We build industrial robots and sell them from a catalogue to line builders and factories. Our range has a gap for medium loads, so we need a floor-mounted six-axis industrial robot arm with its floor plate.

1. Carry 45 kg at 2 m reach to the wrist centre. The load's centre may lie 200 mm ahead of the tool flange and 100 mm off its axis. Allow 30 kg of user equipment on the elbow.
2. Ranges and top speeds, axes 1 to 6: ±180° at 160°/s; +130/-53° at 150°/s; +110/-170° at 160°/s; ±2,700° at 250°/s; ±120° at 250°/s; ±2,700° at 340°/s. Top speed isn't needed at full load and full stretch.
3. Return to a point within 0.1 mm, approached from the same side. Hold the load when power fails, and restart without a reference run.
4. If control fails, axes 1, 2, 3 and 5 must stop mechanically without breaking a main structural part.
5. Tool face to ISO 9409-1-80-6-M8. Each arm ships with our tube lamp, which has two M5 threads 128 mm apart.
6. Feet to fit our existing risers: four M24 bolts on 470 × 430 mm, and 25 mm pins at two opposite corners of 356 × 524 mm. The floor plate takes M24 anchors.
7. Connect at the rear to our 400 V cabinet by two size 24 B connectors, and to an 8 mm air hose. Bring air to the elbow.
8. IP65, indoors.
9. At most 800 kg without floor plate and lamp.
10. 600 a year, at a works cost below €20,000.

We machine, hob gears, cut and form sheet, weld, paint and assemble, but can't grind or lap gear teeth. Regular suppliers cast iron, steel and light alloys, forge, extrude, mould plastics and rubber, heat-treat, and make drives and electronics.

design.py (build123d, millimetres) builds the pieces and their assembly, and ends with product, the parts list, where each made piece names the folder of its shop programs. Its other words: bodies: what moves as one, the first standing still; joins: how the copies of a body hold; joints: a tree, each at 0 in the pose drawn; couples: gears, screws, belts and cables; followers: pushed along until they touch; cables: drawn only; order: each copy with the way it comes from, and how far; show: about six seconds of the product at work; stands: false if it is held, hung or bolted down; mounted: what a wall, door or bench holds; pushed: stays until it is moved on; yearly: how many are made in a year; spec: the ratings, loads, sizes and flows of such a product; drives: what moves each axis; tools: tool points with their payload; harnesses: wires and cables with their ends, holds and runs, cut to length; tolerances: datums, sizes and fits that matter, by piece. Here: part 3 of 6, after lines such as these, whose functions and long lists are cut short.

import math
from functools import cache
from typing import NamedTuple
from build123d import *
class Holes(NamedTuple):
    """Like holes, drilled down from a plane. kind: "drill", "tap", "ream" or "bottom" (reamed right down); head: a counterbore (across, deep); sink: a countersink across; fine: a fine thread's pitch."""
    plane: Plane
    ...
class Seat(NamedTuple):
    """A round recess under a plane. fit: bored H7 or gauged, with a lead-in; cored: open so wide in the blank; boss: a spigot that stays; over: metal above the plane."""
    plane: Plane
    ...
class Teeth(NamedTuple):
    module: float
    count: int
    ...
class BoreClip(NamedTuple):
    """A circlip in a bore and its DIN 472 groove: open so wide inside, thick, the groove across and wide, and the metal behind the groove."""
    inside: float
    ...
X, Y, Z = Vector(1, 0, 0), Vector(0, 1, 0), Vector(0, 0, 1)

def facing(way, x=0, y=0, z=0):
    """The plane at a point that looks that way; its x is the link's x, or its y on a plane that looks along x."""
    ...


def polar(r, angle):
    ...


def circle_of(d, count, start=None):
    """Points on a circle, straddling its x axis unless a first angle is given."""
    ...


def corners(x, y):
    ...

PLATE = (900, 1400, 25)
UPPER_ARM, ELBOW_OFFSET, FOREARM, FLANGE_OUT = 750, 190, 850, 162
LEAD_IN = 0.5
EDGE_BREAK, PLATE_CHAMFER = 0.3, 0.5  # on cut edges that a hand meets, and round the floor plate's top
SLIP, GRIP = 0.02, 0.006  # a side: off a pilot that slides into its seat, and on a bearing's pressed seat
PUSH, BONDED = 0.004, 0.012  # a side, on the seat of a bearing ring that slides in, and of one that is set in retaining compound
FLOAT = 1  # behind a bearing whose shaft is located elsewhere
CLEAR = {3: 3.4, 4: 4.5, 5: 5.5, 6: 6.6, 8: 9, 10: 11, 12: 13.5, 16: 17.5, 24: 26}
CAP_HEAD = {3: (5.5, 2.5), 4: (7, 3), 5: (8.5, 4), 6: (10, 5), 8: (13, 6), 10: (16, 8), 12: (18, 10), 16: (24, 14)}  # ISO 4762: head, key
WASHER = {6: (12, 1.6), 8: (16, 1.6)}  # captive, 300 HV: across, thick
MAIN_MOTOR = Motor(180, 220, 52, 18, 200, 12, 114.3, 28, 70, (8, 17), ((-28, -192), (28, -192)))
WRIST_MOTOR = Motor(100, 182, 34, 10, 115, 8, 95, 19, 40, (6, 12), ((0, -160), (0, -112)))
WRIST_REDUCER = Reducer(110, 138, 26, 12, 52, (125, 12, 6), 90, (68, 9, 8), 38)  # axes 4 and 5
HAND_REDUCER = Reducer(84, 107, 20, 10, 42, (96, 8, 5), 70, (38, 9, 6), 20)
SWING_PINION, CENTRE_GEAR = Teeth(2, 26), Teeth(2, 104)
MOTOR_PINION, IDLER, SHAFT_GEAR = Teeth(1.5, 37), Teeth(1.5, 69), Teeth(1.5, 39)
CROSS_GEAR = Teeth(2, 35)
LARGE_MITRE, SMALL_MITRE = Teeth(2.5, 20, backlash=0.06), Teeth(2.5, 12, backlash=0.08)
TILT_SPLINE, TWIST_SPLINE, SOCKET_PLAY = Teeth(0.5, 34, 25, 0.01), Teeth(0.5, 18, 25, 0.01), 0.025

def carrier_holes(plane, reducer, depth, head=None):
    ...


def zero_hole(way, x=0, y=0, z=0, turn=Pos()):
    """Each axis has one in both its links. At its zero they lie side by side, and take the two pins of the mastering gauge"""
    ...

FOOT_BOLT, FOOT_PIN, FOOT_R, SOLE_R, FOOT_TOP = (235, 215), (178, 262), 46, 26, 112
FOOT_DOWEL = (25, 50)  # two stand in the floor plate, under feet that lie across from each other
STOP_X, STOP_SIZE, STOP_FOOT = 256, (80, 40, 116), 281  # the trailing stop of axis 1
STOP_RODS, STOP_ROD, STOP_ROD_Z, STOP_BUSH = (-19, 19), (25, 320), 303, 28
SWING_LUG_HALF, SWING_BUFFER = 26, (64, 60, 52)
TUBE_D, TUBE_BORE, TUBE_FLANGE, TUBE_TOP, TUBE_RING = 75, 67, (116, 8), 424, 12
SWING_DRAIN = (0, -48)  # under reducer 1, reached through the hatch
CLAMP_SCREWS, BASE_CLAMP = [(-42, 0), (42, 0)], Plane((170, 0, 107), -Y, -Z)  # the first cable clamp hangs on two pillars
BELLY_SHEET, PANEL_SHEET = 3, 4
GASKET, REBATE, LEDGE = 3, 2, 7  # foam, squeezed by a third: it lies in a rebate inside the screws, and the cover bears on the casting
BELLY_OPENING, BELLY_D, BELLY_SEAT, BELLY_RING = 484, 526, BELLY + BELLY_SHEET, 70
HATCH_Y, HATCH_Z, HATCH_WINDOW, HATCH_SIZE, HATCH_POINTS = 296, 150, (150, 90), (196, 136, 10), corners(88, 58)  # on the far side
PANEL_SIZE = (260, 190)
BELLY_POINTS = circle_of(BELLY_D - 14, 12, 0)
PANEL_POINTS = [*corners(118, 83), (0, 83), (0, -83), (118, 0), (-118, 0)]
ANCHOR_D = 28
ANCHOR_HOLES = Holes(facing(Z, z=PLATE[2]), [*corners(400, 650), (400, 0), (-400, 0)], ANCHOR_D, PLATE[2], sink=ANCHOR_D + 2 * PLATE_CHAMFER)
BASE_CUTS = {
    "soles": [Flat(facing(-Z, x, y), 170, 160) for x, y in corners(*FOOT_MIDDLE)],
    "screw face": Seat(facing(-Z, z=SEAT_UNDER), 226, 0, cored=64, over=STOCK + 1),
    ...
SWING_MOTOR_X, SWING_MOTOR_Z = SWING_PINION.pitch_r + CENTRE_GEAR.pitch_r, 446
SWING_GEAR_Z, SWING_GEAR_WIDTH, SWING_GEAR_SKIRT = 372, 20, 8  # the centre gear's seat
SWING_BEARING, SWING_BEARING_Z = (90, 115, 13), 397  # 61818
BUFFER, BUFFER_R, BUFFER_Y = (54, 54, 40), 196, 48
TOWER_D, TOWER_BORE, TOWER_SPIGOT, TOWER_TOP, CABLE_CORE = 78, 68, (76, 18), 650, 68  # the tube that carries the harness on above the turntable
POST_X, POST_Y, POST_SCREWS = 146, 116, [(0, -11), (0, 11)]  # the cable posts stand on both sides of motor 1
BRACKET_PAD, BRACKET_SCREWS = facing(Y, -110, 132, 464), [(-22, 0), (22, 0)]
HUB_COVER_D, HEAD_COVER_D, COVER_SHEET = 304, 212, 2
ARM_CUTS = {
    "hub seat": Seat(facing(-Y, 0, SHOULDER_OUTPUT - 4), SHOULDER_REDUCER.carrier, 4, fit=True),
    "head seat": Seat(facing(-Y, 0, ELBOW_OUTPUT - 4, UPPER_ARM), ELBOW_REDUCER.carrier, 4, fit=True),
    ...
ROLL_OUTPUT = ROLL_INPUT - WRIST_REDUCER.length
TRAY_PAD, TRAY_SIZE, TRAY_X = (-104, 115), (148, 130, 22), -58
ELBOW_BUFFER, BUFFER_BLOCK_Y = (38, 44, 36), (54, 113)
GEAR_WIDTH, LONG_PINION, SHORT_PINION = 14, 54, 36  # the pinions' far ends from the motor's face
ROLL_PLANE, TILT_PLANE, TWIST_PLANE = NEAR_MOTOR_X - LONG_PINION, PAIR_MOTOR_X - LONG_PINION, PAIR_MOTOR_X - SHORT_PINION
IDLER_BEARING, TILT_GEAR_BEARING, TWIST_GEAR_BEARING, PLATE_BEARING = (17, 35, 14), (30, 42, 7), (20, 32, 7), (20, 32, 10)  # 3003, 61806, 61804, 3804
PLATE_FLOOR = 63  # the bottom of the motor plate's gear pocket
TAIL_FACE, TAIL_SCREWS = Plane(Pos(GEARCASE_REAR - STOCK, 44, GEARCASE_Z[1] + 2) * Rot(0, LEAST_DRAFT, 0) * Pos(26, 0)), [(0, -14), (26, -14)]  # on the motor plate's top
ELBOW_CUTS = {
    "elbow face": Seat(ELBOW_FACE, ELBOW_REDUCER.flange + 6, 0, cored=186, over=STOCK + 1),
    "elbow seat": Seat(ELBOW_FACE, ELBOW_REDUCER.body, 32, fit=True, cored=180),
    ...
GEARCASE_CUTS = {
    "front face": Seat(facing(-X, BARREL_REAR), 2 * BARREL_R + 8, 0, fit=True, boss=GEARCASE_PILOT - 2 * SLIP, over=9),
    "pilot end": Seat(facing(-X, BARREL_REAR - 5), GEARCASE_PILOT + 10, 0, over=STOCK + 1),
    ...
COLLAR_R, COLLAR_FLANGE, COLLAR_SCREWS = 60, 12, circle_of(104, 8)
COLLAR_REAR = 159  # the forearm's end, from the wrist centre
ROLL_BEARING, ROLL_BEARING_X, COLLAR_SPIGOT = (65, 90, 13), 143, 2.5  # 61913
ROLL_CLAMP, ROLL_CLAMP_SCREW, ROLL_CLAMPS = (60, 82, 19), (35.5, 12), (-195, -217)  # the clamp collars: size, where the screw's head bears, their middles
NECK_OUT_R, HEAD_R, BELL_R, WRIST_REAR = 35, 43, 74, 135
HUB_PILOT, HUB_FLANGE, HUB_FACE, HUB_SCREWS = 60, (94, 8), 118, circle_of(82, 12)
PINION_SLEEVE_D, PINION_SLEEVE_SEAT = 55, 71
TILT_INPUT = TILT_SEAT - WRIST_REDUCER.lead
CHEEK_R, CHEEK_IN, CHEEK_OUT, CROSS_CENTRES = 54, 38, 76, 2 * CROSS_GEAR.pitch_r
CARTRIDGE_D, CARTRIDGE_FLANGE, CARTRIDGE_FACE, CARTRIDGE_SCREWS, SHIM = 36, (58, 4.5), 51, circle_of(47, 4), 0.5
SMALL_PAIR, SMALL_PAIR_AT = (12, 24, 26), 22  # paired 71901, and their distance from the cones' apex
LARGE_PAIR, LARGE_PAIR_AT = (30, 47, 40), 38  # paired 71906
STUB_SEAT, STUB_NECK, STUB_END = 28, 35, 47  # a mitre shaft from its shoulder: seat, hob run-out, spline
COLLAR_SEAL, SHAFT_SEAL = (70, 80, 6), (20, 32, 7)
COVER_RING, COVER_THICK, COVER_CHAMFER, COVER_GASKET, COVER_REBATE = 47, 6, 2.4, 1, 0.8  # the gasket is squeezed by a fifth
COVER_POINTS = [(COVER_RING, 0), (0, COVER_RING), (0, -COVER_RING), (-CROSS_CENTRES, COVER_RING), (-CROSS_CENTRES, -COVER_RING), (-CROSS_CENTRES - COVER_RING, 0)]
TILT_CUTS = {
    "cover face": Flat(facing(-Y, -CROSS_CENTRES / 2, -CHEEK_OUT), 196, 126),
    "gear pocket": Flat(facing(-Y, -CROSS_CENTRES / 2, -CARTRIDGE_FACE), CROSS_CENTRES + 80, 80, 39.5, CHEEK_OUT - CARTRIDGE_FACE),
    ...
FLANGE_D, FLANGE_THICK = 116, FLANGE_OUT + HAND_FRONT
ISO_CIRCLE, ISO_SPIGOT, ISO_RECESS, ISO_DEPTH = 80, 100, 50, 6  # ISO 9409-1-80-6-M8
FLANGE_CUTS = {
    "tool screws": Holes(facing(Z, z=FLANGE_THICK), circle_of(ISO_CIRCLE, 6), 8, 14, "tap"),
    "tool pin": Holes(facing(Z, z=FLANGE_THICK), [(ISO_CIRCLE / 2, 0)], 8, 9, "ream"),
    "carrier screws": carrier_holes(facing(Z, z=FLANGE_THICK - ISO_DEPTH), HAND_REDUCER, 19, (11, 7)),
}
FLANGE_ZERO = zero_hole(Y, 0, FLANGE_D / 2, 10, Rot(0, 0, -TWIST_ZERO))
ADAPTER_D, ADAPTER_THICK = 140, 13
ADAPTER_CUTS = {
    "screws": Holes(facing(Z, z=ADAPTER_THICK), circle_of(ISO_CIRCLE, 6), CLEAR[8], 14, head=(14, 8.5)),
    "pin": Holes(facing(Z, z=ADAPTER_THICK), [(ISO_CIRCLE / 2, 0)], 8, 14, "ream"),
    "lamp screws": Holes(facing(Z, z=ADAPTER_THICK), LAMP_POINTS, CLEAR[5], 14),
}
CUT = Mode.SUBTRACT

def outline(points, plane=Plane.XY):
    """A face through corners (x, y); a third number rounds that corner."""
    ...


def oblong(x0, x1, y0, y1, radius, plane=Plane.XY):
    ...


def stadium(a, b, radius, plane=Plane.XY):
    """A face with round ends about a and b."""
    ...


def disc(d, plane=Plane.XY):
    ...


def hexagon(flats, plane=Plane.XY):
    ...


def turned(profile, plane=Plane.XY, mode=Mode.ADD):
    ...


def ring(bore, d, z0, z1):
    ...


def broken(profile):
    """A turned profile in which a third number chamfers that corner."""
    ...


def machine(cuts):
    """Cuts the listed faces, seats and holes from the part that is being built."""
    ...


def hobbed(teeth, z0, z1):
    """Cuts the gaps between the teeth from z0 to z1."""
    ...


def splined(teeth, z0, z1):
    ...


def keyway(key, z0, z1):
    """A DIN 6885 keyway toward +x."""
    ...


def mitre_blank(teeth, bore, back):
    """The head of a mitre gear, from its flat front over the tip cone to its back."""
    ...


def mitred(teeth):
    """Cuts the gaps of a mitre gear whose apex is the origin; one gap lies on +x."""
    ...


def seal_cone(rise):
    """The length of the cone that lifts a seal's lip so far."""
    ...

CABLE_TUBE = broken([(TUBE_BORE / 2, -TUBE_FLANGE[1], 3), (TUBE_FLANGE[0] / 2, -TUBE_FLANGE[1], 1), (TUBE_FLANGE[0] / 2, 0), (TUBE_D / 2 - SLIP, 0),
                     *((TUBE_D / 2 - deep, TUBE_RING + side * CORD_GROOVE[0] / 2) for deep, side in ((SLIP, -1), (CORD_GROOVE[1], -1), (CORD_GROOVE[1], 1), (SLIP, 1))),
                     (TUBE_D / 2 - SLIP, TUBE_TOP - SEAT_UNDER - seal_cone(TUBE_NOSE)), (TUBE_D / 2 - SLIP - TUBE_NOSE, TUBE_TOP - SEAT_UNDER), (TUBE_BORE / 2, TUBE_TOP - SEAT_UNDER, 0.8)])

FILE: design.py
CABLE_TUBE_CUTS = {"screws": Holes(facing(-Z, z=-TUBE_FLANGE[1]), BASE_CUTS["tube screws"].points, CLEAR[6], TUBE_FLANGE[1] + 1),
                   "drain": Holes(facing(-Z, z=-TUBE_FLANGE[1]), [SWING_DRAIN], 14, TUBE_FLANGE[1] + 1)}


def make_cable_tube():
    with BuildPart() as part:
        turned(CABLE_TUBE)
        machine(CABLE_TUBE_CUTS)
    return part.part


TOWER_HIGH, TOWER_PRESS = TOWER_TOP - SWING_MOTOR_Z, 0.02
CABLE_TOWER = broken([(TOWER_BORE / 2, -TOWER_SPIGOT[1], LEAD_IN), (TOWER_SPIGOT[0] / 2 + TOWER_PRESS, -TOWER_SPIGOT[1], 1), (TOWER_SPIGOT[0] / 2 + TOWER_PRESS, 0), (TOWER_D / 2, 0),
                      (TOWER_D / 2, TOWER_HIGH, LEAD_IN), (TOWER_BORE / 2, TOWER_HIGH, 1)])


def make_cable_tower():
    """Keeps water out of the hollow of axis 1, and gives the harness its length to twist"""
    with BuildPart() as part:
        turned(CABLE_TOWER)
    return part.part


SLEEVE_BORE, SLEEVE_PILOT, SLEEVE_FLANGE = 80, 88, 150  # reducer 1's input sleeve
CENTRE_SCREWS = circle_of(132, 6)  # their heads pass the centre bearing, which is pressed on the gear first
CENTRE_HUB = SWING_BEARING_Z - SWING_GEAR_Z
CENTRE_BLANK = broken([(CENTRE_GEAR.root_r - 8, -SWING_GEAR_SKIRT), (CENTRE_GEAR.tip_r, -SWING_GEAR_SKIRT), (CENTRE_GEAR.tip_r, SWING_GEAR_WIDTH), (48, SWING_GEAR_WIDTH), (48, CENTRE_HUB),
                       (SWING_BEARING[0] / 2 + GRIP, CENTRE_HUB), (SWING_BEARING[0] / 2 + GRIP, CENTRE_HUB + SWING_BEARING[2], 1), (SLEEVE_BORE / 2, CENTRE_HUB + SWING_BEARING[2]),
                       (SLEEVE_BORE / 2, 5), (SLEEVE_PILOT / 2, 5), (SLEEVE_PILOT / 2, 0, LEAD_IN), (CENTRE_GEAR.root_r - 12, 0)])
CENTRE_CUTS = {"screws": Holes(facing(Z, z=SWING_GEAR_WIDTH), CENTRE_SCREWS, CLEAR[8], SWING_GEAR_WIDTH + 1, head=(14, 9))}


def make_centre_gear():
    with BuildPart() as part:
        turned(CENTRE_BLANK)
        machine(CENTRE_CUTS)
        hobbed(CENTRE_GEAR, -SWING_GEAR_SKIRT, SWING_GEAR_WIDTH)
    return part.part


SHAFT_SHOULDER = 5  # of every motor, from its face
SWING_PINION_CLAMP, SWING_WASHER = SWING_MOTOR_Z - SWING_GEAR_Z, (8.4, 35, 3)
SWING_PINION_TEETH = (SWING_PINION_CLAMP - SWING_GEAR_WIDTH - 2, SWING_PINION_CLAMP + SWING_GEAR_SKIRT + 1)
SWING_PINION_BLANK = broken([(MAIN_MOTOR.shaft / 2, SHAFT_SHOULDER, LEAD_IN), (23, SHAFT_SHOULDER, LEAD_IN), (23, SWING_PINION_TEETH[0]), (SWING_PINION.tip_r, SWING_PINION_TEETH[0]),
                             (SWING_PINION.tip_r, SWING_PINION_TEETH[1], 1), *((SWING_WASHER[1] / 2 + 0.5, z) for z in (SWING_PINION_TEETH[1], SWING_PINION_CLAMP)),
                             (MAIN_MOTOR.shaft / 2, SWING_PINION_CLAMP)])


def make_swing_pinion():
    with BuildPart() as part:
        turned(SWING_PINION_BLANK)
        keyway(MAIN_MOTOR.key, SHAFT_SHOULDER, SWING_PINION_CLAMP)
        hobbed(SWING_PINION, *SWING_PINION_TEETH)
    return part.part


PINION_HUB_R, PINION_CLAMP = 17, WRIST_MOTOR.reach + 1


def pinion_blank(end):
    nose = [(13, end), (13, PINION_CLAMP)] if end > PINION_CLAMP else [(PINION_HUB_R, end), (PINION_HUB_R, PINION_CLAMP, LEAD_IN)]
    return broken([(WRIST_MOTOR.shaft / 2, SHAFT_SHOULDER, LEAD_IN), (PINION_HUB_R, SHAFT_SHOULDER, LEAD_IN), (PINION_HUB_R, end - GEAR_WIDTH), (MOTOR_PINION.tip_r, end - GEAR_WIDTH),
                   (MOTOR_PINION.tip_r, end, 1), *nose, (WRIST_MOTOR.shaft / 2, PINION_CLAMP)])


def motor_pinion(end):
    with BuildPart() as part:
        turned(pinion_blank(end))
        keyway(WRIST_MOTOR.key, SHAFT_SHOULDER, PINION_CLAMP)
        hobbed(MOTOR_PINION, end - GEAR_WIDTH, end)
    return part.part


def make_long_pinion():
    return motor_pinion(LONG_PINION)


def make_short_pinion():
    return motor_pinion(SHORT_PINION)


IDLER_FACES = (-2, GEAR_WIDTH + 1)
IDLER_CLIP, IDLER_HUB_R = BoreClip(30, 1.5, 37, 1.6, 3), 23  # the bearing lies between the idler's lip and this circlip
IDLER_GROOVE = (IDLER_BEARING[2], IDLER_BEARING[2] + IDLER_CLIP.wide)
IDLER_END = IDLER_GROOVE[1] + IDLER_CLIP.margin
IDLER_BLANK = broken([(15.5, IDLER_FACES[0]), *((IDLER.tip_r, z) for z in IDLER_FACES), (IDLER_HUB_R, IDLER_FACES[1]), (IDLER_HUB_R, IDLER_END, LEAD_IN),
                      (IDLER_BEARING[1] / 2 - GRIP, IDLER_END, LEAD_IN), (IDLER_BEARING[1] / 2 - GRIP, 0), (15.5, 0)])


def make_idler():
    with BuildPart() as part:
        turned(IDLER_BLANK)
        turned(ring(0, IDLER_CLIP.groove, *IDLER_GROOVE), mode=CUT)
        hobbed(IDLER, *IDLER_FACES)
    return part.part


PIN_COLLAR, PIN_END = GEARCASE_CUTS["idler seat"].plane.origin.X - ROLL_PLANE, IDLER_BEARING[2] - 0.2
IDLER_PIN = broken([(CLEAR[8] / 2, PIN_COLLAR - 5), (12 - SLIP, PIN_COLLAR - 5, LEAD_IN), (12 - SLIP, PIN_COLLAR), (15, PIN_COLLAR), (15, -5), (11, -5), (11, 0), (IDLER_BEARING[0] / 2 + GRIP, 0),
                    (IDLER_BEARING[0] / 2 + GRIP, PIN_END, LEAD_IN), (CLEAR[8] / 2, PIN_END)])


def make_idler_pin():
    with BuildPart() as part:
        turned(IDLER_PIN)
    return part.part


# The three gears on axis 4 nest: reducer 4 carries the roll gear, a double-row bearing in the motor plate the twist gear,
# and the tilt gear runs between these two. Each bearing is pressed on by its inner ring, and the two between the gears are bonded into their seats. z = 0 is the front of their teeth.
ROLL_SHAFT, ROLL_KEY, ROLL_HUB_FRONT, NEST_4 = 36, (6, 20.2), -14, 21
ROLL_GEAR_END = NEST_4 + TILT_GEAR_BEARING[2]
ROLL_GEAR_BLANK = broken([(ROLL_SHAFT / 2 - 2 * GRIP, ROLL_HUB_FRONT, LEAD_IN), (26, ROLL_HUB_FRONT, LEAD_IN), (26, 0), (SHAFT_GEAR.tip_r, 0), (SHAFT_GEAR.tip_r, GEAR_WIDTH), (26, GEAR_WIDTH),
                          (26, ROLL_GEAR_END, LEAD_IN), (TILT_GEAR_BEARING[1] / 2 + BONDED, ROLL_GEAR_END, LEAD_IN), (TILT_GEAR_BEARING[1] / 2 + BONDED, NEST_4), (ROLL_SHAFT / 2 - 2 * GRIP, NEST_4)])


def make_roll_gear():
    with BuildPart() as part:
        turned(ROLL_GEAR_BLANK)
        keyway(ROLL_KEY, ROLL_HUB_FRONT, NEST_4)
        hobbed(SHAFT_GEAR, 0, GEAR_WIDTH)
    return part.part


TILT_GEAR_FRONT, NEST_5 = ROLL_PLANE + NEST_4 - TILT_PLANE, GEAR_WIDTH - TWIST_GEAR_BEARING[2]
TILT_GEAR_SPLINE = (TILT_GEAR_FRONT, 2)
TILT_GEAR_BLANK = broken([(TILT_SPLINE.hub_r, TILT_GEAR_FRONT, LEAD_IN), (TILT_GEAR_BEARING[0] / 2 + GRIP, TILT_GEAR_FRONT, LEAD_IN), (TILT_GEAR_BEARING[0] / 2 + GRIP, TILT_GEAR_FRONT + TILT_GEAR_BEARING[2]),
                          (16.5, TILT_GEAR_FRONT + TILT_GEAR_BEARING[2]), (16.5, 0), (SHAFT_GEAR.tip_r, 0), (SHAFT_GEAR.tip_r, GEAR_WIDTH), (TWIST_GEAR_BEARING[1] / 2 + BONDED, GEAR_WIDTH, LEAD_IN),
                          (TWIST_GEAR_BEARING[1] / 2 + BONDED, NEST_5), (14.5, NEST_5), (14.5, TILT_GEAR_SPLINE[1]), (TILT_SPLINE.hub_r, TILT_GEAR_SPLINE[1])])


def make_tilt_gear():
    with BuildPart() as part:
        turned(TILT_GEAR_BLANK)
        splined(TILT_SPLINE, *TILT_GEAR_SPLINE)
        hobbed(SHAFT_GEAR, 0, GEAR_WIDTH)
    return part.part


TWIST_GEAR_FRONT, TWIST_GEAR_SEAT = TILT_PLANE + NEST_5 - TWIST_PLANE, PLATE_FLOOR - TWIST_PLANE
TWIST_GEAR_SPLINE = (1, TWIST_GEAR_SEAT + PLATE_BEARING[2])
TWIST_GEAR_BLANK = broken([(5.5, TWIST_GEAR_FRONT), (TWIST_GEAR_BEARING[0] / 2 + GRIP, TWIST_GEAR_FRONT, LEAD_IN), (TWIST_GEAR_BEARING[0] / 2 + GRIP, TWIST_GEAR_FRONT + TWIST_GEAR_BEARING[2]),
                           (11.5, TWIST_GEAR_FRONT + TWIST_GEAR_BEARING[2]), (11.5, 0), (SHAFT_GEAR.tip_r, 0), (SHAFT_GEAR.tip_r, GEAR_WIDTH), (11.5, GEAR_WIDTH), (11.5, TWIST_GEAR_SEAT),
                           (TWIST_GEAR_BEARING[0] / 2 + GRIP, TWIST_GEAR_SEAT), (TWIST_GEAR_BEARING[0] / 2 + GRIP, TWIST_GEAR_SPLINE[1], LEAD_IN), (TWIST_SPLINE.hub_r, TWIST_GEAR_SPLINE[1]),
                           (TWIST_SPLINE.hub_r, TWIST_GEAR_SPLINE[0], LEAD_IN), (5.5, TWIST_GEAR_SPLINE[0])])


def make_twist_gear():
    with BuildPart() as part:
        turned(TWIST_GEAR_BLANK)
        splined(TWIST_SPLINE, *TWIST_GEAR_SPLINE)
        hobbed(SHAFT_GEAR, 0, GEAR_WIDTH)
    return part.part


ROLL_TUBE_D, DRAWN_BORE, ROLL_TUBE_BORE, SPINDLE_BORE, ROLL_PIN = 62, 49, 50, 30, (8, 14)
ROLL_PIN_HOLE = ROLL_PIN[0] - 0.02  # an undersize dowel reamer: the m6 pins have no floor under them, and shut the grease rooms
ROLL_HUB_FLANGE, ROLL_HUB_LENGTH = 12, 112
GUIDE_BORE, GUIDE = 20.6, (62, 70)  # a land in the roll hub keeps the tilt tube's spline off the seal's lip as it goes in


def seal_seat(end):
    return [(SHAFT_SEAL[1] / 2, end, LEAD_IN), (SHAFT_SEAL[1] / 2, end - SHAFT_SEAL[2]), (SPINDLE_BORE / 2, end - SHAFT_SEAL[2])]


def cross_holes(r, z, count, d, depth, kind):
    """Holes that point at the axis, evenly spaced round it."""
    return [Holes(Plane(Rot(0, 0, 360 * k / count) * facing(X, r, 0, z).location), [(0, 0)], d, depth, kind) for k in range(count)]

ROLL_HUB = broken([(WRIST_REDUCER.carrier / 2, -3, LEAD_IN), (49, -3), (49, ROLL_HUB_FLANGE, 1), (ROLL_TUBE_BORE / 2 - SLIP, ROLL_HUB_FLANGE, 1), (ROLL_TUBE_BORE / 2 - SLIP, ROLL_HUB_LENGTH, 4),
                   *seal_seat(ROLL_HUB_LENGTH), (SPINDLE_BORE / 2, GUIDE[1]), (GUIDE_BORE / 2, GUIDE[1]), (GUIDE_BORE / 2, GUIDE[0]), (SPINDLE_BORE / 2, GUIDE[0] - 8),
                   (SPINDLE_BORE / 2, 0), (WRIST_REDUCER.carrier / 2, 0)])
ROLL_HUB_CUTS = {"screws": carrier_holes(facing(Z, z=ROLL_HUB_FLANGE), WRIST_REDUCER, ROLL_HUB_FLANGE + 1),
                 "pins": cross_holes(ROLL_TUBE_BORE / 2, ROLL_OUTPUT - ROLL_CLAMPS[1], 2, ROLL_PIN_HOLE, 12, "ream")}


def make_roll_hub():
    with BuildPart() as part:
        turned(ROLL_HUB)
        machine(ROLL_HUB_CUTS)
    return part.part


# The wrist's hub, the roll tube and the mitre gears have z = 0 at the apex of the cones.
LARGE_PAIR_END, CIRCLIP, CIRCLIP_AT = LARGE_PAIR_AT + LARGE_PAIR[2], (62, 75, 2.5), ROLL_BEARING_X + ROLL_BEARING[2]  # DIN 471, 65
HUB_TAIL, TAIL_PRESS, TAIL_PINS = (163, 233), 0.03, 8  # the shrink fit holds 800 N m at its loosest; its two pins stand so far from the shoulder
WRIST_HUB = broken([(21.5, LARGE_PAIR_END + SHIM), (HUB_PILOT / 2 - SLIP, LARGE_PAIR_END + SHIM, 1), (HUB_PILOT / 2 - SLIP, HUB_FACE), (HUB_FLANGE[0] / 2, HUB_FACE, LEAD_IN),
                    (HUB_FLANGE[0] / 2, HUB_FACE + HUB_FLANGE[1]), (COLLAR_SEAL[0] / 2, HUB_FACE + HUB_FLANGE[1]), (COLLAR_SEAL[0] / 2, ROLL_BEARING_X, LEAD_IN), (ROLL_BEARING[0] / 2 + GRIP, ROLL_BEARING_X),
                    (ROLL_BEARING[0] / 2 + GRIP, CIRCLIP_AT), (CIRCLIP[0] / 2, CIRCLIP_AT), (CIRCLIP[0] / 2, CIRCLIP_AT + 2.65), (ROLL_BEARING[0] / 2 + GRIP, CIRCLIP_AT + 2.65),
                    (ROLL_BEARING[0] / 2 + GRIP, HUB_TAIL[0], LEAD_IN), (ROLL_TUBE_BORE / 2 + TAIL_PRESS, HUB_TAIL[0]), (ROLL_TUBE_BORE / 2 + TAIL_PRESS, HUB_TAIL[1], 1),
                    *seal_seat(HUB_TAIL[1]), (SPINDLE_BORE / 2, 134), (21.5, 134)])
WRIST_HUB_CUTS = {"screws": Holes(facing(Z, z=HUB_FACE + HUB_FLANGE[1]), HUB_SCREWS, CLEAR[6], HUB_FLANGE[1] + 1),
                  "pins": cross_holes(ROLL_TUBE_BORE / 2, HUB_TAIL[0] + TAIL_PINS, 2, ROLL_PIN_HOLE, 12, "ream")}


def make_wrist_hub():
    with BuildPart() as part:
        turned(WRIST_HUB)
        machine(WRIST_HUB_CUTS)
    return part.part


ROLL_TUBE_END, ROLL_SLOT = FOREARM + ROLL_CLAMPS[0] + 12, (ROLL_PIN[0] + 2 * SLIP, 52)  # the slots: wide, long
HUB_NOSE = FOREARM + ROLL_OUTPUT - ROLL_HUB_LENGTH
ROLL_TUBE = broken([(ROLL_TUBE_BORE / 2, HUB_TAIL[0], 1), (ROLL_TUBE_D / 2, HUB_TAIL[0], LEAD_IN), (ROLL_TUBE_D / 2, FOREARM + ROLL_CLAMPS[1] - ROLL_CLAMP[2] / 2),
                    (ROLL_CLAMP[0] / 2, FOREARM + ROLL_CLAMPS[1] - ROLL_CLAMP[2] / 2), (ROLL_CLAMP[0] / 2, ROLL_TUBE_END, 1), (ROLL_TUBE_BORE / 2, ROLL_TUBE_END, 1),
                    (ROLL_TUBE_BORE / 2, HUB_NOSE - 2), (DRAWN_BORE / 2, HUB_NOSE - 4), (DRAWN_BORE / 2, HUB_TAIL[1] + 4), (ROLL_TUBE_BORE / 2, HUB_TAIL[1] + 2)])
ROLL_SLOTS = {"rear slot": (ROLL_TUBE_END + 6, ROLL_TUBE_END - ROLL_SLOT[1], ROLL_SLOT[0]),  # from the open, to the middle of its round end, wide
              "front slot": (HUB_TAIL[0] - 6, HUB_TAIL[0] + TAIL_PINS + 1, ROLL_PIN[0] + 0.2)}


def make_roll_tube():
    """Drawn tube with bored and slotted ends. It is shrunk on the wrist hub, whose pins enter the slots and clock it while it is hot and free.
    Two collars clamp its other end on the roll hub, whose pins lie in the slots there"""
    with BuildPart() as part:
        turned(ROLL_TUBE)
        for start, end, wide in ROLL_SLOTS.values():
            extrude(stadium((0, start), (0, end), wide / 2, Plane.YZ), ROLL_TUBE_D, both=True, mode=CUT)
    return part.part


STEADY_BEARING, STEADY_D, STEADY_LENGTH = TWIST_GEAR_BEARING, DRAWN_BORE - 0.3, 20
STEADY_CLIP = BoreClip(27, 1.2, 33.7, 1.3, 2.7)  # keeps the bearing in on the wrist's side; its inverted lugs pass the thin bearing's inner ring
STEADY_GROOVE = (-STEADY_CLIP.wide, 0)
STEADY_FRONT = STEADY_GROOVE[0] - STEADY_CLIP.margin
STEADY_RING = broken([(STEADY_BEARING[1] / 2 - GRIP, STEADY_FRONT, LEAD_IN), (STEADY_D / 2, STEADY_FRONT, 1), (STEADY_D / 2, STEADY_LENGTH, LEAD_IN), (21, STEADY_LENGTH), (11, STEADY_BEARING[2] + 3),
                      (11, STEADY_BEARING[2] + 1), (14.5, STEADY_BEARING[2] + 1), (14.5, STEADY_BEARING[2]), (STEADY_BEARING[1] / 2 - GRIP, STEADY_BEARING[2])])


def make_steady_ring():
    """Carries the tilt tube at mid-length, and its funnel leads the tube in. It is bonded in on a mandrel, in line with the roll tube's ends"""
    with BuildPart() as part:
        turned(STEADY_RING)
        turned(ring(0, STEADY_CLIP.groove, *STEADY_GROOVE), mode=CUT)
    return part.part


COLLAR = broken([(COLLAR_SEAL[1] / 2, WRIST_REAR + 1, LEAD_IN), (COLLAR_R, WRIST_REAR + 1, 1), (COLLAR_R, COLLAR_REAR, 1), (ROLL_BEARING[1] / 2 + PUSH, COLLAR_REAR, LEAD_IN),
                 (ROLL_BEARING[1] / 2 + PUSH, ROLL_BEARING_X - FLOAT / 2), (COLLAR_SEAL[1] / 2, ROLL_BEARING_X - FLOAT / 2)])
COLLAR_CUTS = {"screws": Holes(facing(Z, z=COLLAR_REAR), COLLAR_SCREWS, 6, 15, "tap"), "zero hole": zero_hole(X, COLLAR_R, 0, WRIST_REAR + 9)}


def make_collar():
    with BuildPart() as part:
        turned(COLLAR)
        machine(COLLAR_CUTS)
    return part.part


PINION_SLEEVE = broken([(21, LARGE_PAIR_AT - 3), (PINION_SLEEVE_D / 2 - PUSH, LARGE_PAIR_AT - 3, 1), (PINION_SLEEVE_D / 2 - PUSH, PINION_SLEEVE_SEAT + SHIM), (HUB_PILOT / 2 - 0.1, PINION_SLEEVE_SEAT + SHIM),
                        (HUB_PILOT / 2 - 0.1, LARGE_PAIR_END - 0.5), (LARGE_PAIR[1] / 2 + PUSH, LARGE_PAIR_END - 0.5, LEAD_IN), (LARGE_PAIR[1] / 2 + PUSH, LARGE_PAIR_AT), (21, LARGE_PAIR_AT)])


def make_pinion_sleeve():
    """The wrist hub clamps the outer rings against its lip, and its collar on the shim that sets the tilt pair's backlash"""
    with BuildPart() as part:
        turned(PINION_SLEEVE)
    return part.part


SMALL_PAIR_END, PAIR_GROOVE, PAIR_SCREW = SMALL_PAIR_AT + SMALL_PAIR[2], 0.75, (4, 6)  # two set screws enter the groove of each small pair's outer spacer
TILT_PINION_SPLINE, PINION_NECK_R = (98, 128), 17.5
LOCK_NUT, NUT_THREAD = (28, 42, 7, 1.5), (LARGE_PAIR_END + 1, LARGE_PAIR_END + 9)  # DIN 70852: thread, across, thick, pitch
TILT_PINION_BLANK = broken([(*mitre_blank(LARGE_MITRE, SMALL_PAIR[1] + 2 * PUSH, 31)[0], 2), *mitre_blank(LARGE_MITRE, 0, 31)[1:], (PINION_NECK_R, 31), (PINION_NECK_R, LARGE_PAIR_AT),
                            (LARGE_PAIR[0] / 2 + GRIP, LARGE_PAIR_AT), (LARGE_PAIR[0] / 2 + GRIP, NUT_THREAD[0] - 2.5), (12.9, NUT_THREAD[0] - 2.5), (12.9, NUT_THREAD[0]), (LOCK_NUT[0] / 2, NUT_THREAD[0]),
                            (LOCK_NUT[0] / 2, NUT_THREAD[1] - 1.1), (12.9, NUT_THREAD[1]), (12.9, TILT_PINION_SPLINE[1], LEAD_IN), (TILT_SPLINE.hub_r, TILT_PINION_SPLINE[1], LEAD_IN),
                            (TILT_SPLINE.hub_r, TILT_PINION_SPLINE[0]), (10.5, TILT_PINION_SPLINE[0]), (10.5, SMALL_PAIR_END), (SMALL_PAIR[1] / 2 + PUSH, SMALL_PAIR_END)])


def pair_screws(r):
    return cross_holes(r, SMALL_PAIR_AT + SMALL_PAIR[2] / 2, 2, PAIR_SCREW[0], 7.5, "tap")


TILT_PINION_CUTS = {"set screws": pair_screws(PINION_NECK_R)}


def make_tilt_pinion():
    with BuildPart() as part:
        turned(TILT_PINION_BLANK)
        machine(TILT_PINION_CUTS)
        mitred(LARGE_MITRE)
        splined(TILT_SPLINE, *TILT_PINION_SPLINE)
    return part.part


TILT_WHEEL_AT, TILT_WHEEL_SHAFT = TILT_INPUT - 2, 17


def stub_blank(teeth, shoulder, d):
    """A mitre gear on its own shaft: shoulder, bearing seat, run-out and spline"""
    seat, neck, back = d / 2 + GRIP, TWIST_SPLINE.root_r - 0.075, shoulder - 2.5
    return broken([*mitre_blank(teeth, 0, back), (d / 2 + 2, back), (d / 2 + 2, shoulder), (seat, shoulder), (seat, shoulder + STUB_SEAT, d / 2 - 5.5), (neck, shoulder + STUB_SEAT), (neck, shoulder + STUB_NECK),
                   (TWIST_SPLINE.tip_r, shoulder + STUB_NECK), (TWIST_SPLINE.tip_r, shoulder + STUB_END - 0.2, LEAD_IN), (0, shoulder + STUB_END - 0.2)])


def stub_hole(shoulder):
    return Holes(facing(Z, z=shoulder + STUB_END - 0.2), [(0, 0)], 4, 8.5, "tap")


def mitre_shaft(teeth, shoulder, d):
    with BuildPart() as part:
        turned(stub_blank(teeth, shoulder, d))
        machine({"end screw": stub_hole(shoulder)})
        mitred(teeth)
        hobbed(TWIST_SPLINE, shoulder + STUB_NECK, shoulder + STUB_END)
    return part.part


def make_tilt_wheel():
    return mitre_shaft(LARGE_MITRE, TILT_WHEEL_AT, TILT_WHEEL_SHAFT)


def make_twist_mitre():
    return mitre_shaft(SMALL_MITRE, SMALL_PAIR_AT, SMALL_PAIR[0])


STUB_SPLINE = (SMALL_PAIR_AT + STUB_NECK, SMALL_PAIR_AT + STUB_END)
CROSS_GEAR_BLANK = broken([(SMALL_PAIR[0] / 2 + SLIP, SMALL_PAIR_END), (8.5, SMALL_PAIR_END, LEAD_IN), (8.5, STUB_SPLINE[0]), (CROSS_GEAR.tip_r, STUB_SPLINE[0]), (CROSS_GEAR.tip_r, STUB_SPLINE[1]),
                           (TWIST_SPLINE.hub_r, STUB_SPLINE[1]), (TWIST_SPLINE.hub_r, STUB_SPLINE[0], LEAD_IN), (SMALL_PAIR[0] / 2 + SLIP, STUB_SPLINE[0])])


def make_cross_gear():
    with BuildPart() as part:
        turned(CROSS_GEAR_BLANK)
        splined(TWIST_SPLINE, *STUB_SPLINE)
        hobbed(CROSS_GEAR, *STUB_SPLINE)
    return part.part


COUPLING_SPLINE, COUPLING_SEAT, COUPLING_PRESS = (76, 96), 16, 0.025  # the press fit, a side, carries the drive of axis 6
COUPLING_HUB = broken([(SMALL_PAIR[0] / 2 + SLIP, SMALL_PAIR_END), (COUPLING_SEAT / 2, SMALL_PAIR_END), (COUPLING_SEAT / 2, SMALL_PAIR_END + 2), (9.5, SMALL_PAIR_END + 2), (9.5, STUB_SPLINE[0]),
                       (COUPLING_SEAT / 2 + COUPLING_PRESS, STUB_SPLINE[0]), (COUPLING_SEAT / 2 + COUPLING_PRESS, STUB_SPLINE[1], LEAD_IN), (TWIST_SPLINE.hub_r, STUB_SPLINE[1]),
                       (TWIST_SPLINE.hub_r, STUB_SPLINE[0], LEAD_IN), (SMALL_PAIR[0] / 2 + SLIP, STUB_SPLINE[0])])
COUPLING = broken([(COUPLING_SEAT / 2, STUB_SPLINE[0], LEAD_IN), (10, STUB_SPLINE[0]), (10, COUPLING_SPLINE[1], LEAD_IN), (TWIST_SPLINE.hub_r, COUPLING_SPLINE[1], LEAD_IN),
                   (TWIST_SPLINE.hub_r, COUPLING_SPLINE[0]), (COUPLING_SEAT / 2, COUPLING_SPLINE[0])])


def make_coupling_hub():
    """The first mitre's end screw clamps it against the inner rings; the coupling is then pressed over it."""
    with BuildPart() as part:
        turned(COUPLING_HUB)
        splined(TWIST_SPLINE, *STUB_SPLINE)
    return part.part


def make_coupling():
    with BuildPart() as part:
        turned(COUPLING)
        splined(TWIST_SPLINE, *COUPLING_SPLINE)
    return part.part


CARTRIDGE_TOP = CARTRIDGE_FACE + SHIM + CARTRIDGE_FLANGE[1]
CARTRIDGE = broken([(SMALL_PAIR[1] / 2 + PUSH, SMALL_PAIR_AT - 1, LEAD_IN), (CARTRIDGE_D / 2 - SLIP, SMALL_PAIR_AT - 1, 1), (CARTRIDGE_D / 2 - SLIP, CARTRIDGE_FACE + SHIM),
                    (CARTRIDGE_FLANGE[0] / 2, CARTRIDGE_FACE + SHIM), (CARTRIDGE_FLANGE[0] / 2, CARTRIDGE_TOP), (10.5, CARTRIDGE_TOP), (10.5, SMALL_PAIR_END), (SMALL_PAIR[1] / 2 + PUSH, SMALL_PAIR_END)])
CARTRIDGE_CUTS = {"screws": Holes(facing(Z, z=CARTRIDGE_TOP), CARTRIDGE_SCREWS, CLEAR[4], 5.5, sink=9), "set screws": pair_screws(CARTRIDGE_D / 2)}


def make_cartridge():
    with BuildPart() as part:
        turned(CARTRIDGE)
        machine(CARTRIDGE_CUTS)
    return part.part


NOSE = 2  # the cone that leads a shaft into its spline


class Shaft(NamedTuple):
    """A drive shaft in the forearm, splined at both ends; d is its body, and front and rear are its ends in the elbow's frame."""
    teeth: Teeth
    d: float
    bore: float
    spline: float
    run_out: float
    front: float
    rear: float

    @property
    def length(self):
        return self.rear - self.front

    @property
    def end(self):
        """Nose, spline and the hob's run-out; a body that is larger than the spline begins with a cone."""
        r, neck, step = self.teeth.tip_r, round(self.teeth.root_r - 0.07, 1), self.spline + self.run_out
        cone = [(self.d / 2, step + seal_cone(self.d / 2 - r))] if self.d / 2 > r else []
        return [(self.bore / 2, 0), (r - NOSE, 0), (r, NOSE), (r, self.spline), (neck, self.spline), (neck, step), (r, step), *cone]

    @property
    def profile(self):
        return self.end + [(x, self.length - z) for x, z in self.end[::-1]]


def floating(teeth, d, bore, spline, run_out, front_mouth, rear_mouth):
    """The shaft between two splined hubs, with 0.3 of float at each."""
    sunk = spline + run_out - 0.3
    return Shaft(teeth, d, bore, spline, run_out, front_mouth - FOREARM - sunk, rear_mouth + sunk)


# The tilt tube's splines pass inside the lips of its seals; its body is ground, and hardened from one seal to the other.
TILT_TUBE = floating(TILT_SPLINE, SHAFT_SEAL[0] - 2 * PUSH, 13, 20, 10, TILT_PINION_SPLINE[1], TILT_PLANE + TILT_GEAR_FRONT)
TILT_TUBE_HARD = [z - FOREARM - TILT_TUBE.front for z in (HUB_TAIL[1] - 20, HUB_NOSE + 20)]
TWIST_ROD = floating(TWIST_SPLINE, 2 * TWIST_SPLINE.tip_r, 0, 12, 7, COUPLING_SPLINE[1], TWIST_PLANE + TWIST_GEAR_SPLINE[0])


def drive_shaft(shaft):
    with BuildPart() as part:
        turned(shaft.profile)
        hobbed(shaft.teeth, 0, shaft.spline)
        hobbed(shaft.teeth, shaft.length - shaft.spline, shaft.length)
    return part.part


def make_tilt_tube():
    return drive_shaft(TILT_TUBE)


def make_twist_rod():
    return drive_shaft(TWIST_ROD)


TOOL_FLANGE = broken([(HAND_REDUCER.carrier / 2, -3, LEAD_IN), (41, -3), (41, 1), (FLANGE_D / 2, 1, 1), (FLANGE_D / 2, FLANGE_THICK - ISO_DEPTH, 1), (ISO_SPIGOT / 2, FLANGE_THICK - ISO_DEPTH),
                      (ISO_SPIGOT / 2, FLANGE_THICK, LEAD_IN), (ISO_RECESS / 2, FLANGE_THICK, LEAD_IN), (ISO_RECESS / 2, FLANGE_THICK - ISO_DEPTH), (HAND_REDUCER.bore / 2, FLANGE_THICK - ISO_DEPTH),
                      (HAND_REDUCER.bore / 2, 3), (HAND_REDUCER.bore / 2 + 1, 3), (HAND_REDUCER.bore / 2 + 1, 0), (HAND_REDUCER.carrier / 2, 0)])


def make_tool_flange():
    with BuildPart() as part:
        turned(TOOL_FLANGE)
        machine({**FLANGE_CUTS, "zero hole": FLANGE_ZERO})
    return part.part


ADAPTER = broken([(ISO_SPIGOT / 2 + 0.03, -5, LEAD_IN), (FLANGE_D / 2, -5), (FLANGE_D / 2, 0), (ADAPTER_D / 2, 0, 1), (ADAPTER_D / 2, ADAPTER_THICK, 1), (24, ADAPTER_THICK), (24, 0), (ISO_SPIGOT / 2 + 0.03, 0)])


def make_adapter():
    with BuildPart() as part:
        turned(ADAPTER)
        machine(ADAPTER_CUTS)
    return part.part


# ================================================================ stops

STOP_CUTS = {"bush seats": [Seat(facing(-Y, x, -STOP_SIZE[1] / 2, STOP_ROD_Z - STOP_FOOT), STOP_BUSH, STOP_SIZE[1] + 1, fit=True) for x in STOP_RODS]}


def make_trailing_stop():
    with BuildPart() as part:
        extrude(oblong(-STOP_SIZE[0] / 2, STOP_SIZE[0] / 2, -STOP_SIZE[1] / 2, STOP_SIZE[1] / 2, 3), STOP_SIZE[2])
        machine(STOP_CUTS)
    return part.part


BUFFER_FOOT = 6


def buffer(size):
    """A rubber block with a sunk screw: it can be squeezed by more than half before the screw's head is met."""
    with BuildPart() as part:
        extrude(oblong(-size[0] / 2, size[0] / 2, -size[1] / 2, size[1] / 2, 3), size[2], taper=1)
        fillet(part.edges().group_by(Axis.Z)[-1], 2)
        turned([(0, 0), (CLEAR[8] / 2, 0), (CLEAR[8] / 2 + 0.15, BUFFER_FOOT), (12.5, BUFFER_FOOT), (13, size[2]), (0, size[2])], mode=CUT)
    return part.part


def make_arm_buffer():
    return buffer(BUFFER)


def make_swing_buffer():
    return buffer(SWING_BUFFER)


def make_elbow_buffer():
    return buffer(ELBOW_BUFFER)


# ================================================================ plate and sheet

def pierced(face, thickness, *holes):
    """A flat piece with holes (points, diameter)."""
    with BuildPart() as part:
        with BuildSketch():
            add(face)
            for points, d in holes:
                with Locations(*points):
                    Circle(d / 2, mode=CUT)
        extrude(amount=thickness)
    return part.part


PLATE_CUTS = {"foot bolts": Holes(facing(Z, z=PLATE[2]), corners(*FOOT_BOLT), 24, PLATE[2] + 6, "tap"),
              "dowels": Holes(facing(Z, z=PLATE[2]), corners(*FOOT_PIN)[::2], FOOT_DOWEL[0], PLATE[2] + 2, "ream")}


def floor_blank():
    return pierced(oblong(-PLATE[0] / 2, PLATE[0] / 2, -PLATE[1] / 2, PLATE[1] / 2, 10), PLATE[2], (ANCHOR_HOLES.points, ANCHOR_D))


def make_floor_plate():
    with BuildPart() as part:
        add(floor_blank())
        chamfer(part.edges().group_by(Axis.Z)[-1], PLATE_CHAMFER)
        machine(PLATE_CUTS)
    return part.part


BELLY_DRAIN, FITTING_HOLE = (-60, 0), 16.5  # the drain lets condensation out
BOARD_SIZE, BOARD_POINTS, STANDOFF = (130, 70, 1.6), [*corners(60, 30), (0, 30), (0, -30)], 8
CELL_HOLDER = (-60, 16)
CELL_HOLES = [(CELL_HOLDER[0] + x, CELL_HOLDER[1] + y) for x, y in ((2.75, 6), (49.25, -6))]  # the holder's own fixing holes
ENCODER_SOCKETS, TRUNK_SOCKET = [(21.2 * (k - 2.5), -20) for k in range(6)], (38, 20)
HATCH_CUTS = {"standoffs": Holes(facing(Z, z=HATCH_SIZE[2]), BOARD_POINTS, 3, 6, "tap"), "screws": Holes(facing(Z, z=HATCH_SIZE[2]), HATCH_POINTS, CLEAR[6], HATCH_SIZE[2] + 1)}


def make_belly_plate():
    """Shuts the base from below, once the harness is in"""
    return pierced(disc(BELLY_D), BELLY_SHEET, (BELLY_POINTS, CLEAR[6]), ([BELLY_DRAIN], FITTING_HOLE))


def make_belly_gasket():
    return pierced(disc(BELLY_OPENING + 2 * LEDGE - 1), GASKET, ([(0, 0)], BELLY_OPENING + 1))


def hatch_blank():
    wide, high, thick = HATCH_SIZE
    return pierced(oblong(-wide / 2, wide / 2, -high / 2, high / 2, 10), thick)


def make_hatch():
    """Carries the position board, which comes out with it for a new cell"""
    with BuildPart() as part:
        add(hatch_blank())
        machine(HATCH_CUTS)
    return part.part


def frame_gasket(rebate, wide, thickness, play):
    with BuildPart() as part:
        with BuildSketch():
            for inset, mode in ((play, Mode.ADD), (play + wide, CUT)):
                RectangleRounded(rebate.length - 2 * inset, rebate.width - 2 * inset, rebate.corner - inset, mode=mode)
        extrude(amount=thickness)
    return part.part


def make_hatch_gasket():
    return frame_gasket(BASE_CUTS["hatch rebate"], LEDGE - 1, GASKET, 0.5)


SOCKET_CUT, SOCKET_POINTS, SOCKET_AT, AIR_INLET = (112, 36), corners(65, 16), [(-22, -42), (-22, 28)], (78, -42)  # size 24 B housings
PANEL_CUTS = {"socket screws": Holes(facing(Z, z=PANEL_SHEET), [(u + x, v + y) for u, v in SOCKET_AT for x, y in SOCKET_POINTS], 4, PANEL_SHEET + 2, "tap"),
              "bond screw": Holes(facing(-Z, 78, 10), [(0, 0)], 4, PANEL_SHEET + 2, "tap")}


def panel_outline():
    return oblong(-PANEL_SIZE[0] / 2, PANEL_SIZE[0] / 2, -PANEL_SIZE[1] / 2, PANEL_SIZE[1] / 2, 8)


def panel_blank():
    with BuildSketch() as plan:
        add(panel_outline())
        with Locations(*SOCKET_AT):
            RectangleRounded(*SOCKET_CUT, 3, mode=CUT)
    return pierced(plan.sketch, PANEL_SHEET, (PANEL_POINTS, CLEAR[6]), ([AIR_INLET], FITTING_HOLE))


def make_connector_plate():
    with BuildPart() as part:
        add(panel_blank())
        machine(PANEL_CUTS)
    return part.part


def make_panel_gasket():
    return frame_gasket(BASE_CUTS["panel rebate"], LEDGE - 1, GASKET, 0.5)


def hub_cover_blank():
    return pierced(disc(HUB_COVER_D), COVER_SHEET, (ARM_CUTS["hub cover screws"].points, CLEAR[6]))


def make_hub_cover():
    with BuildPart() as part:
        add(hub_cover_blank())
        chamfer(part.faces().sort_by(Axis.Z)[-1].outer_wire().edges(), EDGE_BREAK)
    return part.part


def make_head_cover():
    return pierced(disc(HEAD_COVER_D), COVER_SHEET, (ARM_CUTS["head cover screws"].points, CLEAR[6]))


COVER_CUTS = {"screws": Holes(facing(Z, z=COVER_THICK), COVER_POINTS, CLEAR[4], COVER_THICK + 1, sink=9)}


def cover_blank():
    return pierced(stadium((0, 0), (-CROSS_CENTRES, 0), CHEEK_R), COVER_THICK)


def make_wrist_cover():
    with BuildPart() as part:
        add(cover_blank())
        chamfer(part.edges().group_by(Axis.Z)[-1], COVER_CHAMFER)
        machine(COVER_CUTS)
    return part.part


def make_wrist_gasket():
    return frame_gasket(TILT_CUTS["cover rebate"], 3, COVER_GASKET, 0.25)


def make_shim():
    """Sets the backlash of a mitre pair"""
    return pierced(disc(CARTRIDGE_FLANGE[0]), SHIM, ([(0, 0)], CARTRIDGE_D + 0.5), (CARTRIDGE_SCREWS, CLEAR[4]))


CLAMP_SIZE, CLAMP_BORES = (100, 24, 44), ((-13, 32), (20, 16))  # wide, along, high; (x, bore) for the harness and for the air line
CLAMP_SINK, CLAMP_INSERT = 6, 26  # in the base the harness has no conduit, and a split rubber insert of this bore grips it
SEAL_LIP, SEAL_PRESS = 4, 1


def make_harness_seal():
    """The plug in the tower's mouth, which holds both lines; they are potted into it. z = 0 is its outer face"""
    with BuildPart() as part:
        turned(broken([(0, 0), (TOWER_D / 2, 0), (TOWER_D / 2 - 0.2, SEAL_LIP), (TOWER_BORE / 2 + SEAL_PRESS, SEAL_LIP), (TOWER_BORE / 2 + SEAL_PRESS / 2, CLAMP_SIZE[1], 1.5), (0, CLAMP_SIZE[1])]))
        for x, d in CLAMP_BORES:
            turned(ring(0, d, 0, CLAMP_SIZE[1]), facing(Z, x), CUT)
    return part.part


class Angle(NamedTuple):
    """A bent strip: its foot runs from heel to face along x, its leg stands so high on it (or hangs), and ties pass the leg's holes."""
    wide: float
    heel: float
    face: float
    high: float
    ties: list


ANGLE_SHEET, TIE_HOLE = 4, 6
POST_ANGLE = Angle(40, -10, 23, 236, [(0, z) for z in (140, 172, 204, 226)])
TAIL_ANGLE = Angle(70, -12, 246, -50, [(y, -26) for y in (-26, -2)])
CLIP_AT, CLIP_SCREWS = (100, 14), [(0, -15), (0, 15)]
TAIL_CUTS = {"clip screws": Holes(facing(Z, *CLIP_AT, ANGLE_SHEET), CLIP_SCREWS, 4, ANGLE_SHEET + 2, "tap")}
STAY_ANGLE, STAY_CLIP, STAY_SLOPE = Angle(46, -10, 23, 214, []), 190, 35  # the clip's height, and how steeply the cables fall through it
STAY_CUTS = {"clip screws": Holes(Plane(facing(X, STAY_ANGLE.face, 0, STAY_CLIP).location * Rot(0, 0, -STAY_SLOPE)), CLIP_SCREWS, 4, ANGLE_SHEET + 2, "tap")}


def bent(angle, screws):
    t, (wide, heel, face, high, ties) = ANGLE_SHEET, angle
    outer, inner = (0, t) if high > 0 else (t, 0)
    extrude(outline([(heel, outer), (face, outer, 2 * t), (face, high), (face - t, high), (face - t, inner, t), (heel, inner)], Plane.XZ), wide / 2, both=True)
    machine({"foot": Holes(facing(Z, z=t), screws, CLEAR[6], t + 1), "ties": Holes(facing(X, face), ties, TIE_HOLE, t + 1)})


def make_cable_post():
    """Holds the lines off motor 1"""
    with BuildPart() as part:
        bent(POST_ANGLE, POST_SCREWS)
    return part.part


def make_window_stay():
    """Carries the clip that leads motor 2's cables through the middle of the column's window"""
    with BuildPart() as part:
        bent(STAY_ANGLE, POST_SCREWS)
        machine(STAY_CUTS)
    return part.part


def make_tail_bracket():
    """Reaches from the motor plate over the wrist motors, and carries the air union and the harness's tail"""
    with BuildPart() as part:
        bent(TAIL_ANGLE, TAIL_SCREWS)
        machine(TAIL_CUTS)
    return part.part


BRACKET_SIZE, BRACKET_CLAMP, BRACKET_SHEET, BRACKET_HEEL = (80, 26, 208), 152, 6, -20  # wide, the shelf over the screws, long
BRACKET_FOOT = Holes(facing(Z, z=BRACKET_SHEET), [(0, y) for y, _ in BRACKET_SCREWS], CLEAR[8], BRACKET_SHEET + 1)


def make_shoulder_bracket():
    """A shelf that holds the harness clear of the upper arm's hub"""
    t, (wide, shelf, long) = BRACKET_SHEET, BRACKET_SIZE
    with BuildPart() as part:
        extrude(outline([(BRACKET_HEEL, 0), (shelf, 0, 2 * t), (shelf, long), (shelf - t, long), (shelf - t, t, t), (BRACKET_HEEL, t)], Plane.XZ), wide / 2, both=True)
        machine({"foot": BRACKET_FOOT, "clamp": Holes(facing(X, shelf, 0, BRACKET_CLAMP), [(0, z) for z, _ in CLAMP_SCREWS], CLEAR[6], t + 1)})
    return part.part


TRAY_SHEET, TRAY_CLAMP = 3, Pos(39, 12) * Rot(0, 0, -128)
TRAY_SCREWS = [(TRAY_PAD[0] - TRAY_X + x, y) for x, y in ELBOW_CUTS["tray screws"].points]
TRAY_HOLES = TRAY_SCREWS + [tuple((TRAY_CLAMP * Pos(x, y)).position)[:2] for x, y in CLAMP_SCREWS]


def make_tray():
    """The plate on the elbow for the user's wiring, with both sides folded down."""
    t, (long, wide, high) = TRAY_SHEET, TRAY_SIZE
    half = [(wide / 2, t, 2 * t), (wide / 2, t - high), (wide / 2 - t, t - high), (wide / 2 - t, 0, t)]
    with BuildPart() as part:
        extrude(outline(half + [(-p[0], *p[1:]) for p in half[::-1]], Plane.YZ), long / 2, both=True)
        machine({"screws": Holes(facing(Z, z=t), TRAY_HOLES, CLEAR[6], t + 1)})
    return part.part


# ================================================================ bought parts

@cache
def cap_screw(d, length):
    head, key = CAP_HEAD[d]
    with BuildPart() as part:
        turned(broken([(0, -length), (d / 2, -length, min(0.6, 0.12 * d)), (d / 2, 0), (head / 2, 0), (head / 2, d, d / 10), (0, d)]))
        extrude(hexagon(key, Plane.XY.offset(d)), -0.55 * d, mode=CUT)
    return part.part


@cache
def washer_screw(d, length):
    """A cap screw with a captive washer, whose underside is z = 0."""
    across, thick = WASHER[d]
    with BuildPart() as part:
        add(Pos(0, 0, thick) * cap_screw(d, length))
        extrude(disc(across), thick)
    return part.part


@cache
def button_screw(d, length):
    head, high = 1.75 * d, 0.55 * d
    with BuildPart() as part:
        turned([*broken([(0, -length), (d / 2, -length, 0.6), (d / 2, 0)]), (head / 2, 0), (head / 2, 0.1 * d), (0.7 * d, 0.43 * d, 0.75 * d), (0.4 * d, high), (0, high)])
        extrude(hexagon(0.625 * d, Plane.XY.offset(high)), -0.33 * d, mode=CUT)
    return part.part


@cache
def sunk_screw(d, length):
    with BuildPart() as part:
        turned(broken([(0, -length), (d / 2, -length, 0.4), (d / 2, -0.62 * d), (1.12 * d, 0), (0, 0)]))
        extrude(hexagon(2.5), -0.5 * d, mode=CUT)
    return part.part


@cache
def set_screw(d, length):
    with BuildPart() as part:
        turned(broken([(0, -length), (d / 2, -length, min(0.6, 0.12 * d)), (d / 2, 0), (0, 0)]))
        extrude(hexagon(d / 2), -0.39 * length, mode=CUT)
    return part.part


@cache
def foot_bolt(d, length):
    with BuildPart() as part:
        extrude(hexagon(1.5 * d), 15)
        turned([(0, 0), (0.75 * d, 0), (d, 4), (d, 11), (0.75 * d, 15), (0, 15)], mode=Mode.INTERSECT)
        turned(broken([(0, -length), (d / 2, -length, 0.6), (d / 2, 0), (0, 0)]))
    return part.part


@cache
def make_nut():
    with BuildPart() as part:
        extrude(hexagon(10), 5.2)
        turned([(0, 5.2), (4.7, 5.2), (4, 7), (0, 7)])
        Hole(3)
    return part.part


def make_circlip():
    with BuildPart() as part:
        turned(ring(*CIRCLIP[:2], 0, CIRCLIP[2]))
        extrude(outline([(0, 0), polar(CIRCLIP[1], -8), polar(CIRCLIP[1], 8)]), CIRCLIP[2], mode=CUT)
    return part.part


def bore_clip(clip):
    """Drawn without its lugs"""
    with BuildPart() as part:
        turned(ring(clip.inside, clip.groove, 0, clip.thick))
        extrude(outline([(0, 0), polar(clip.groove, -15), polar(clip.groove, 15)]), clip.thick, mode=CUT)
    return part.part


@cache
def plain_ring(bore, d, thickness):
    with BuildPart() as part:
        turned(ring(bore, d, 0, thickness))
    return part.part


@cache
def dowel(d, length):
    with BuildPart() as part:
        turned(broken([(0, 0), (d / 2, 0, LEAD_IN), (d / 2, length, LEAD_IN), (0, length)]))
    return part.part
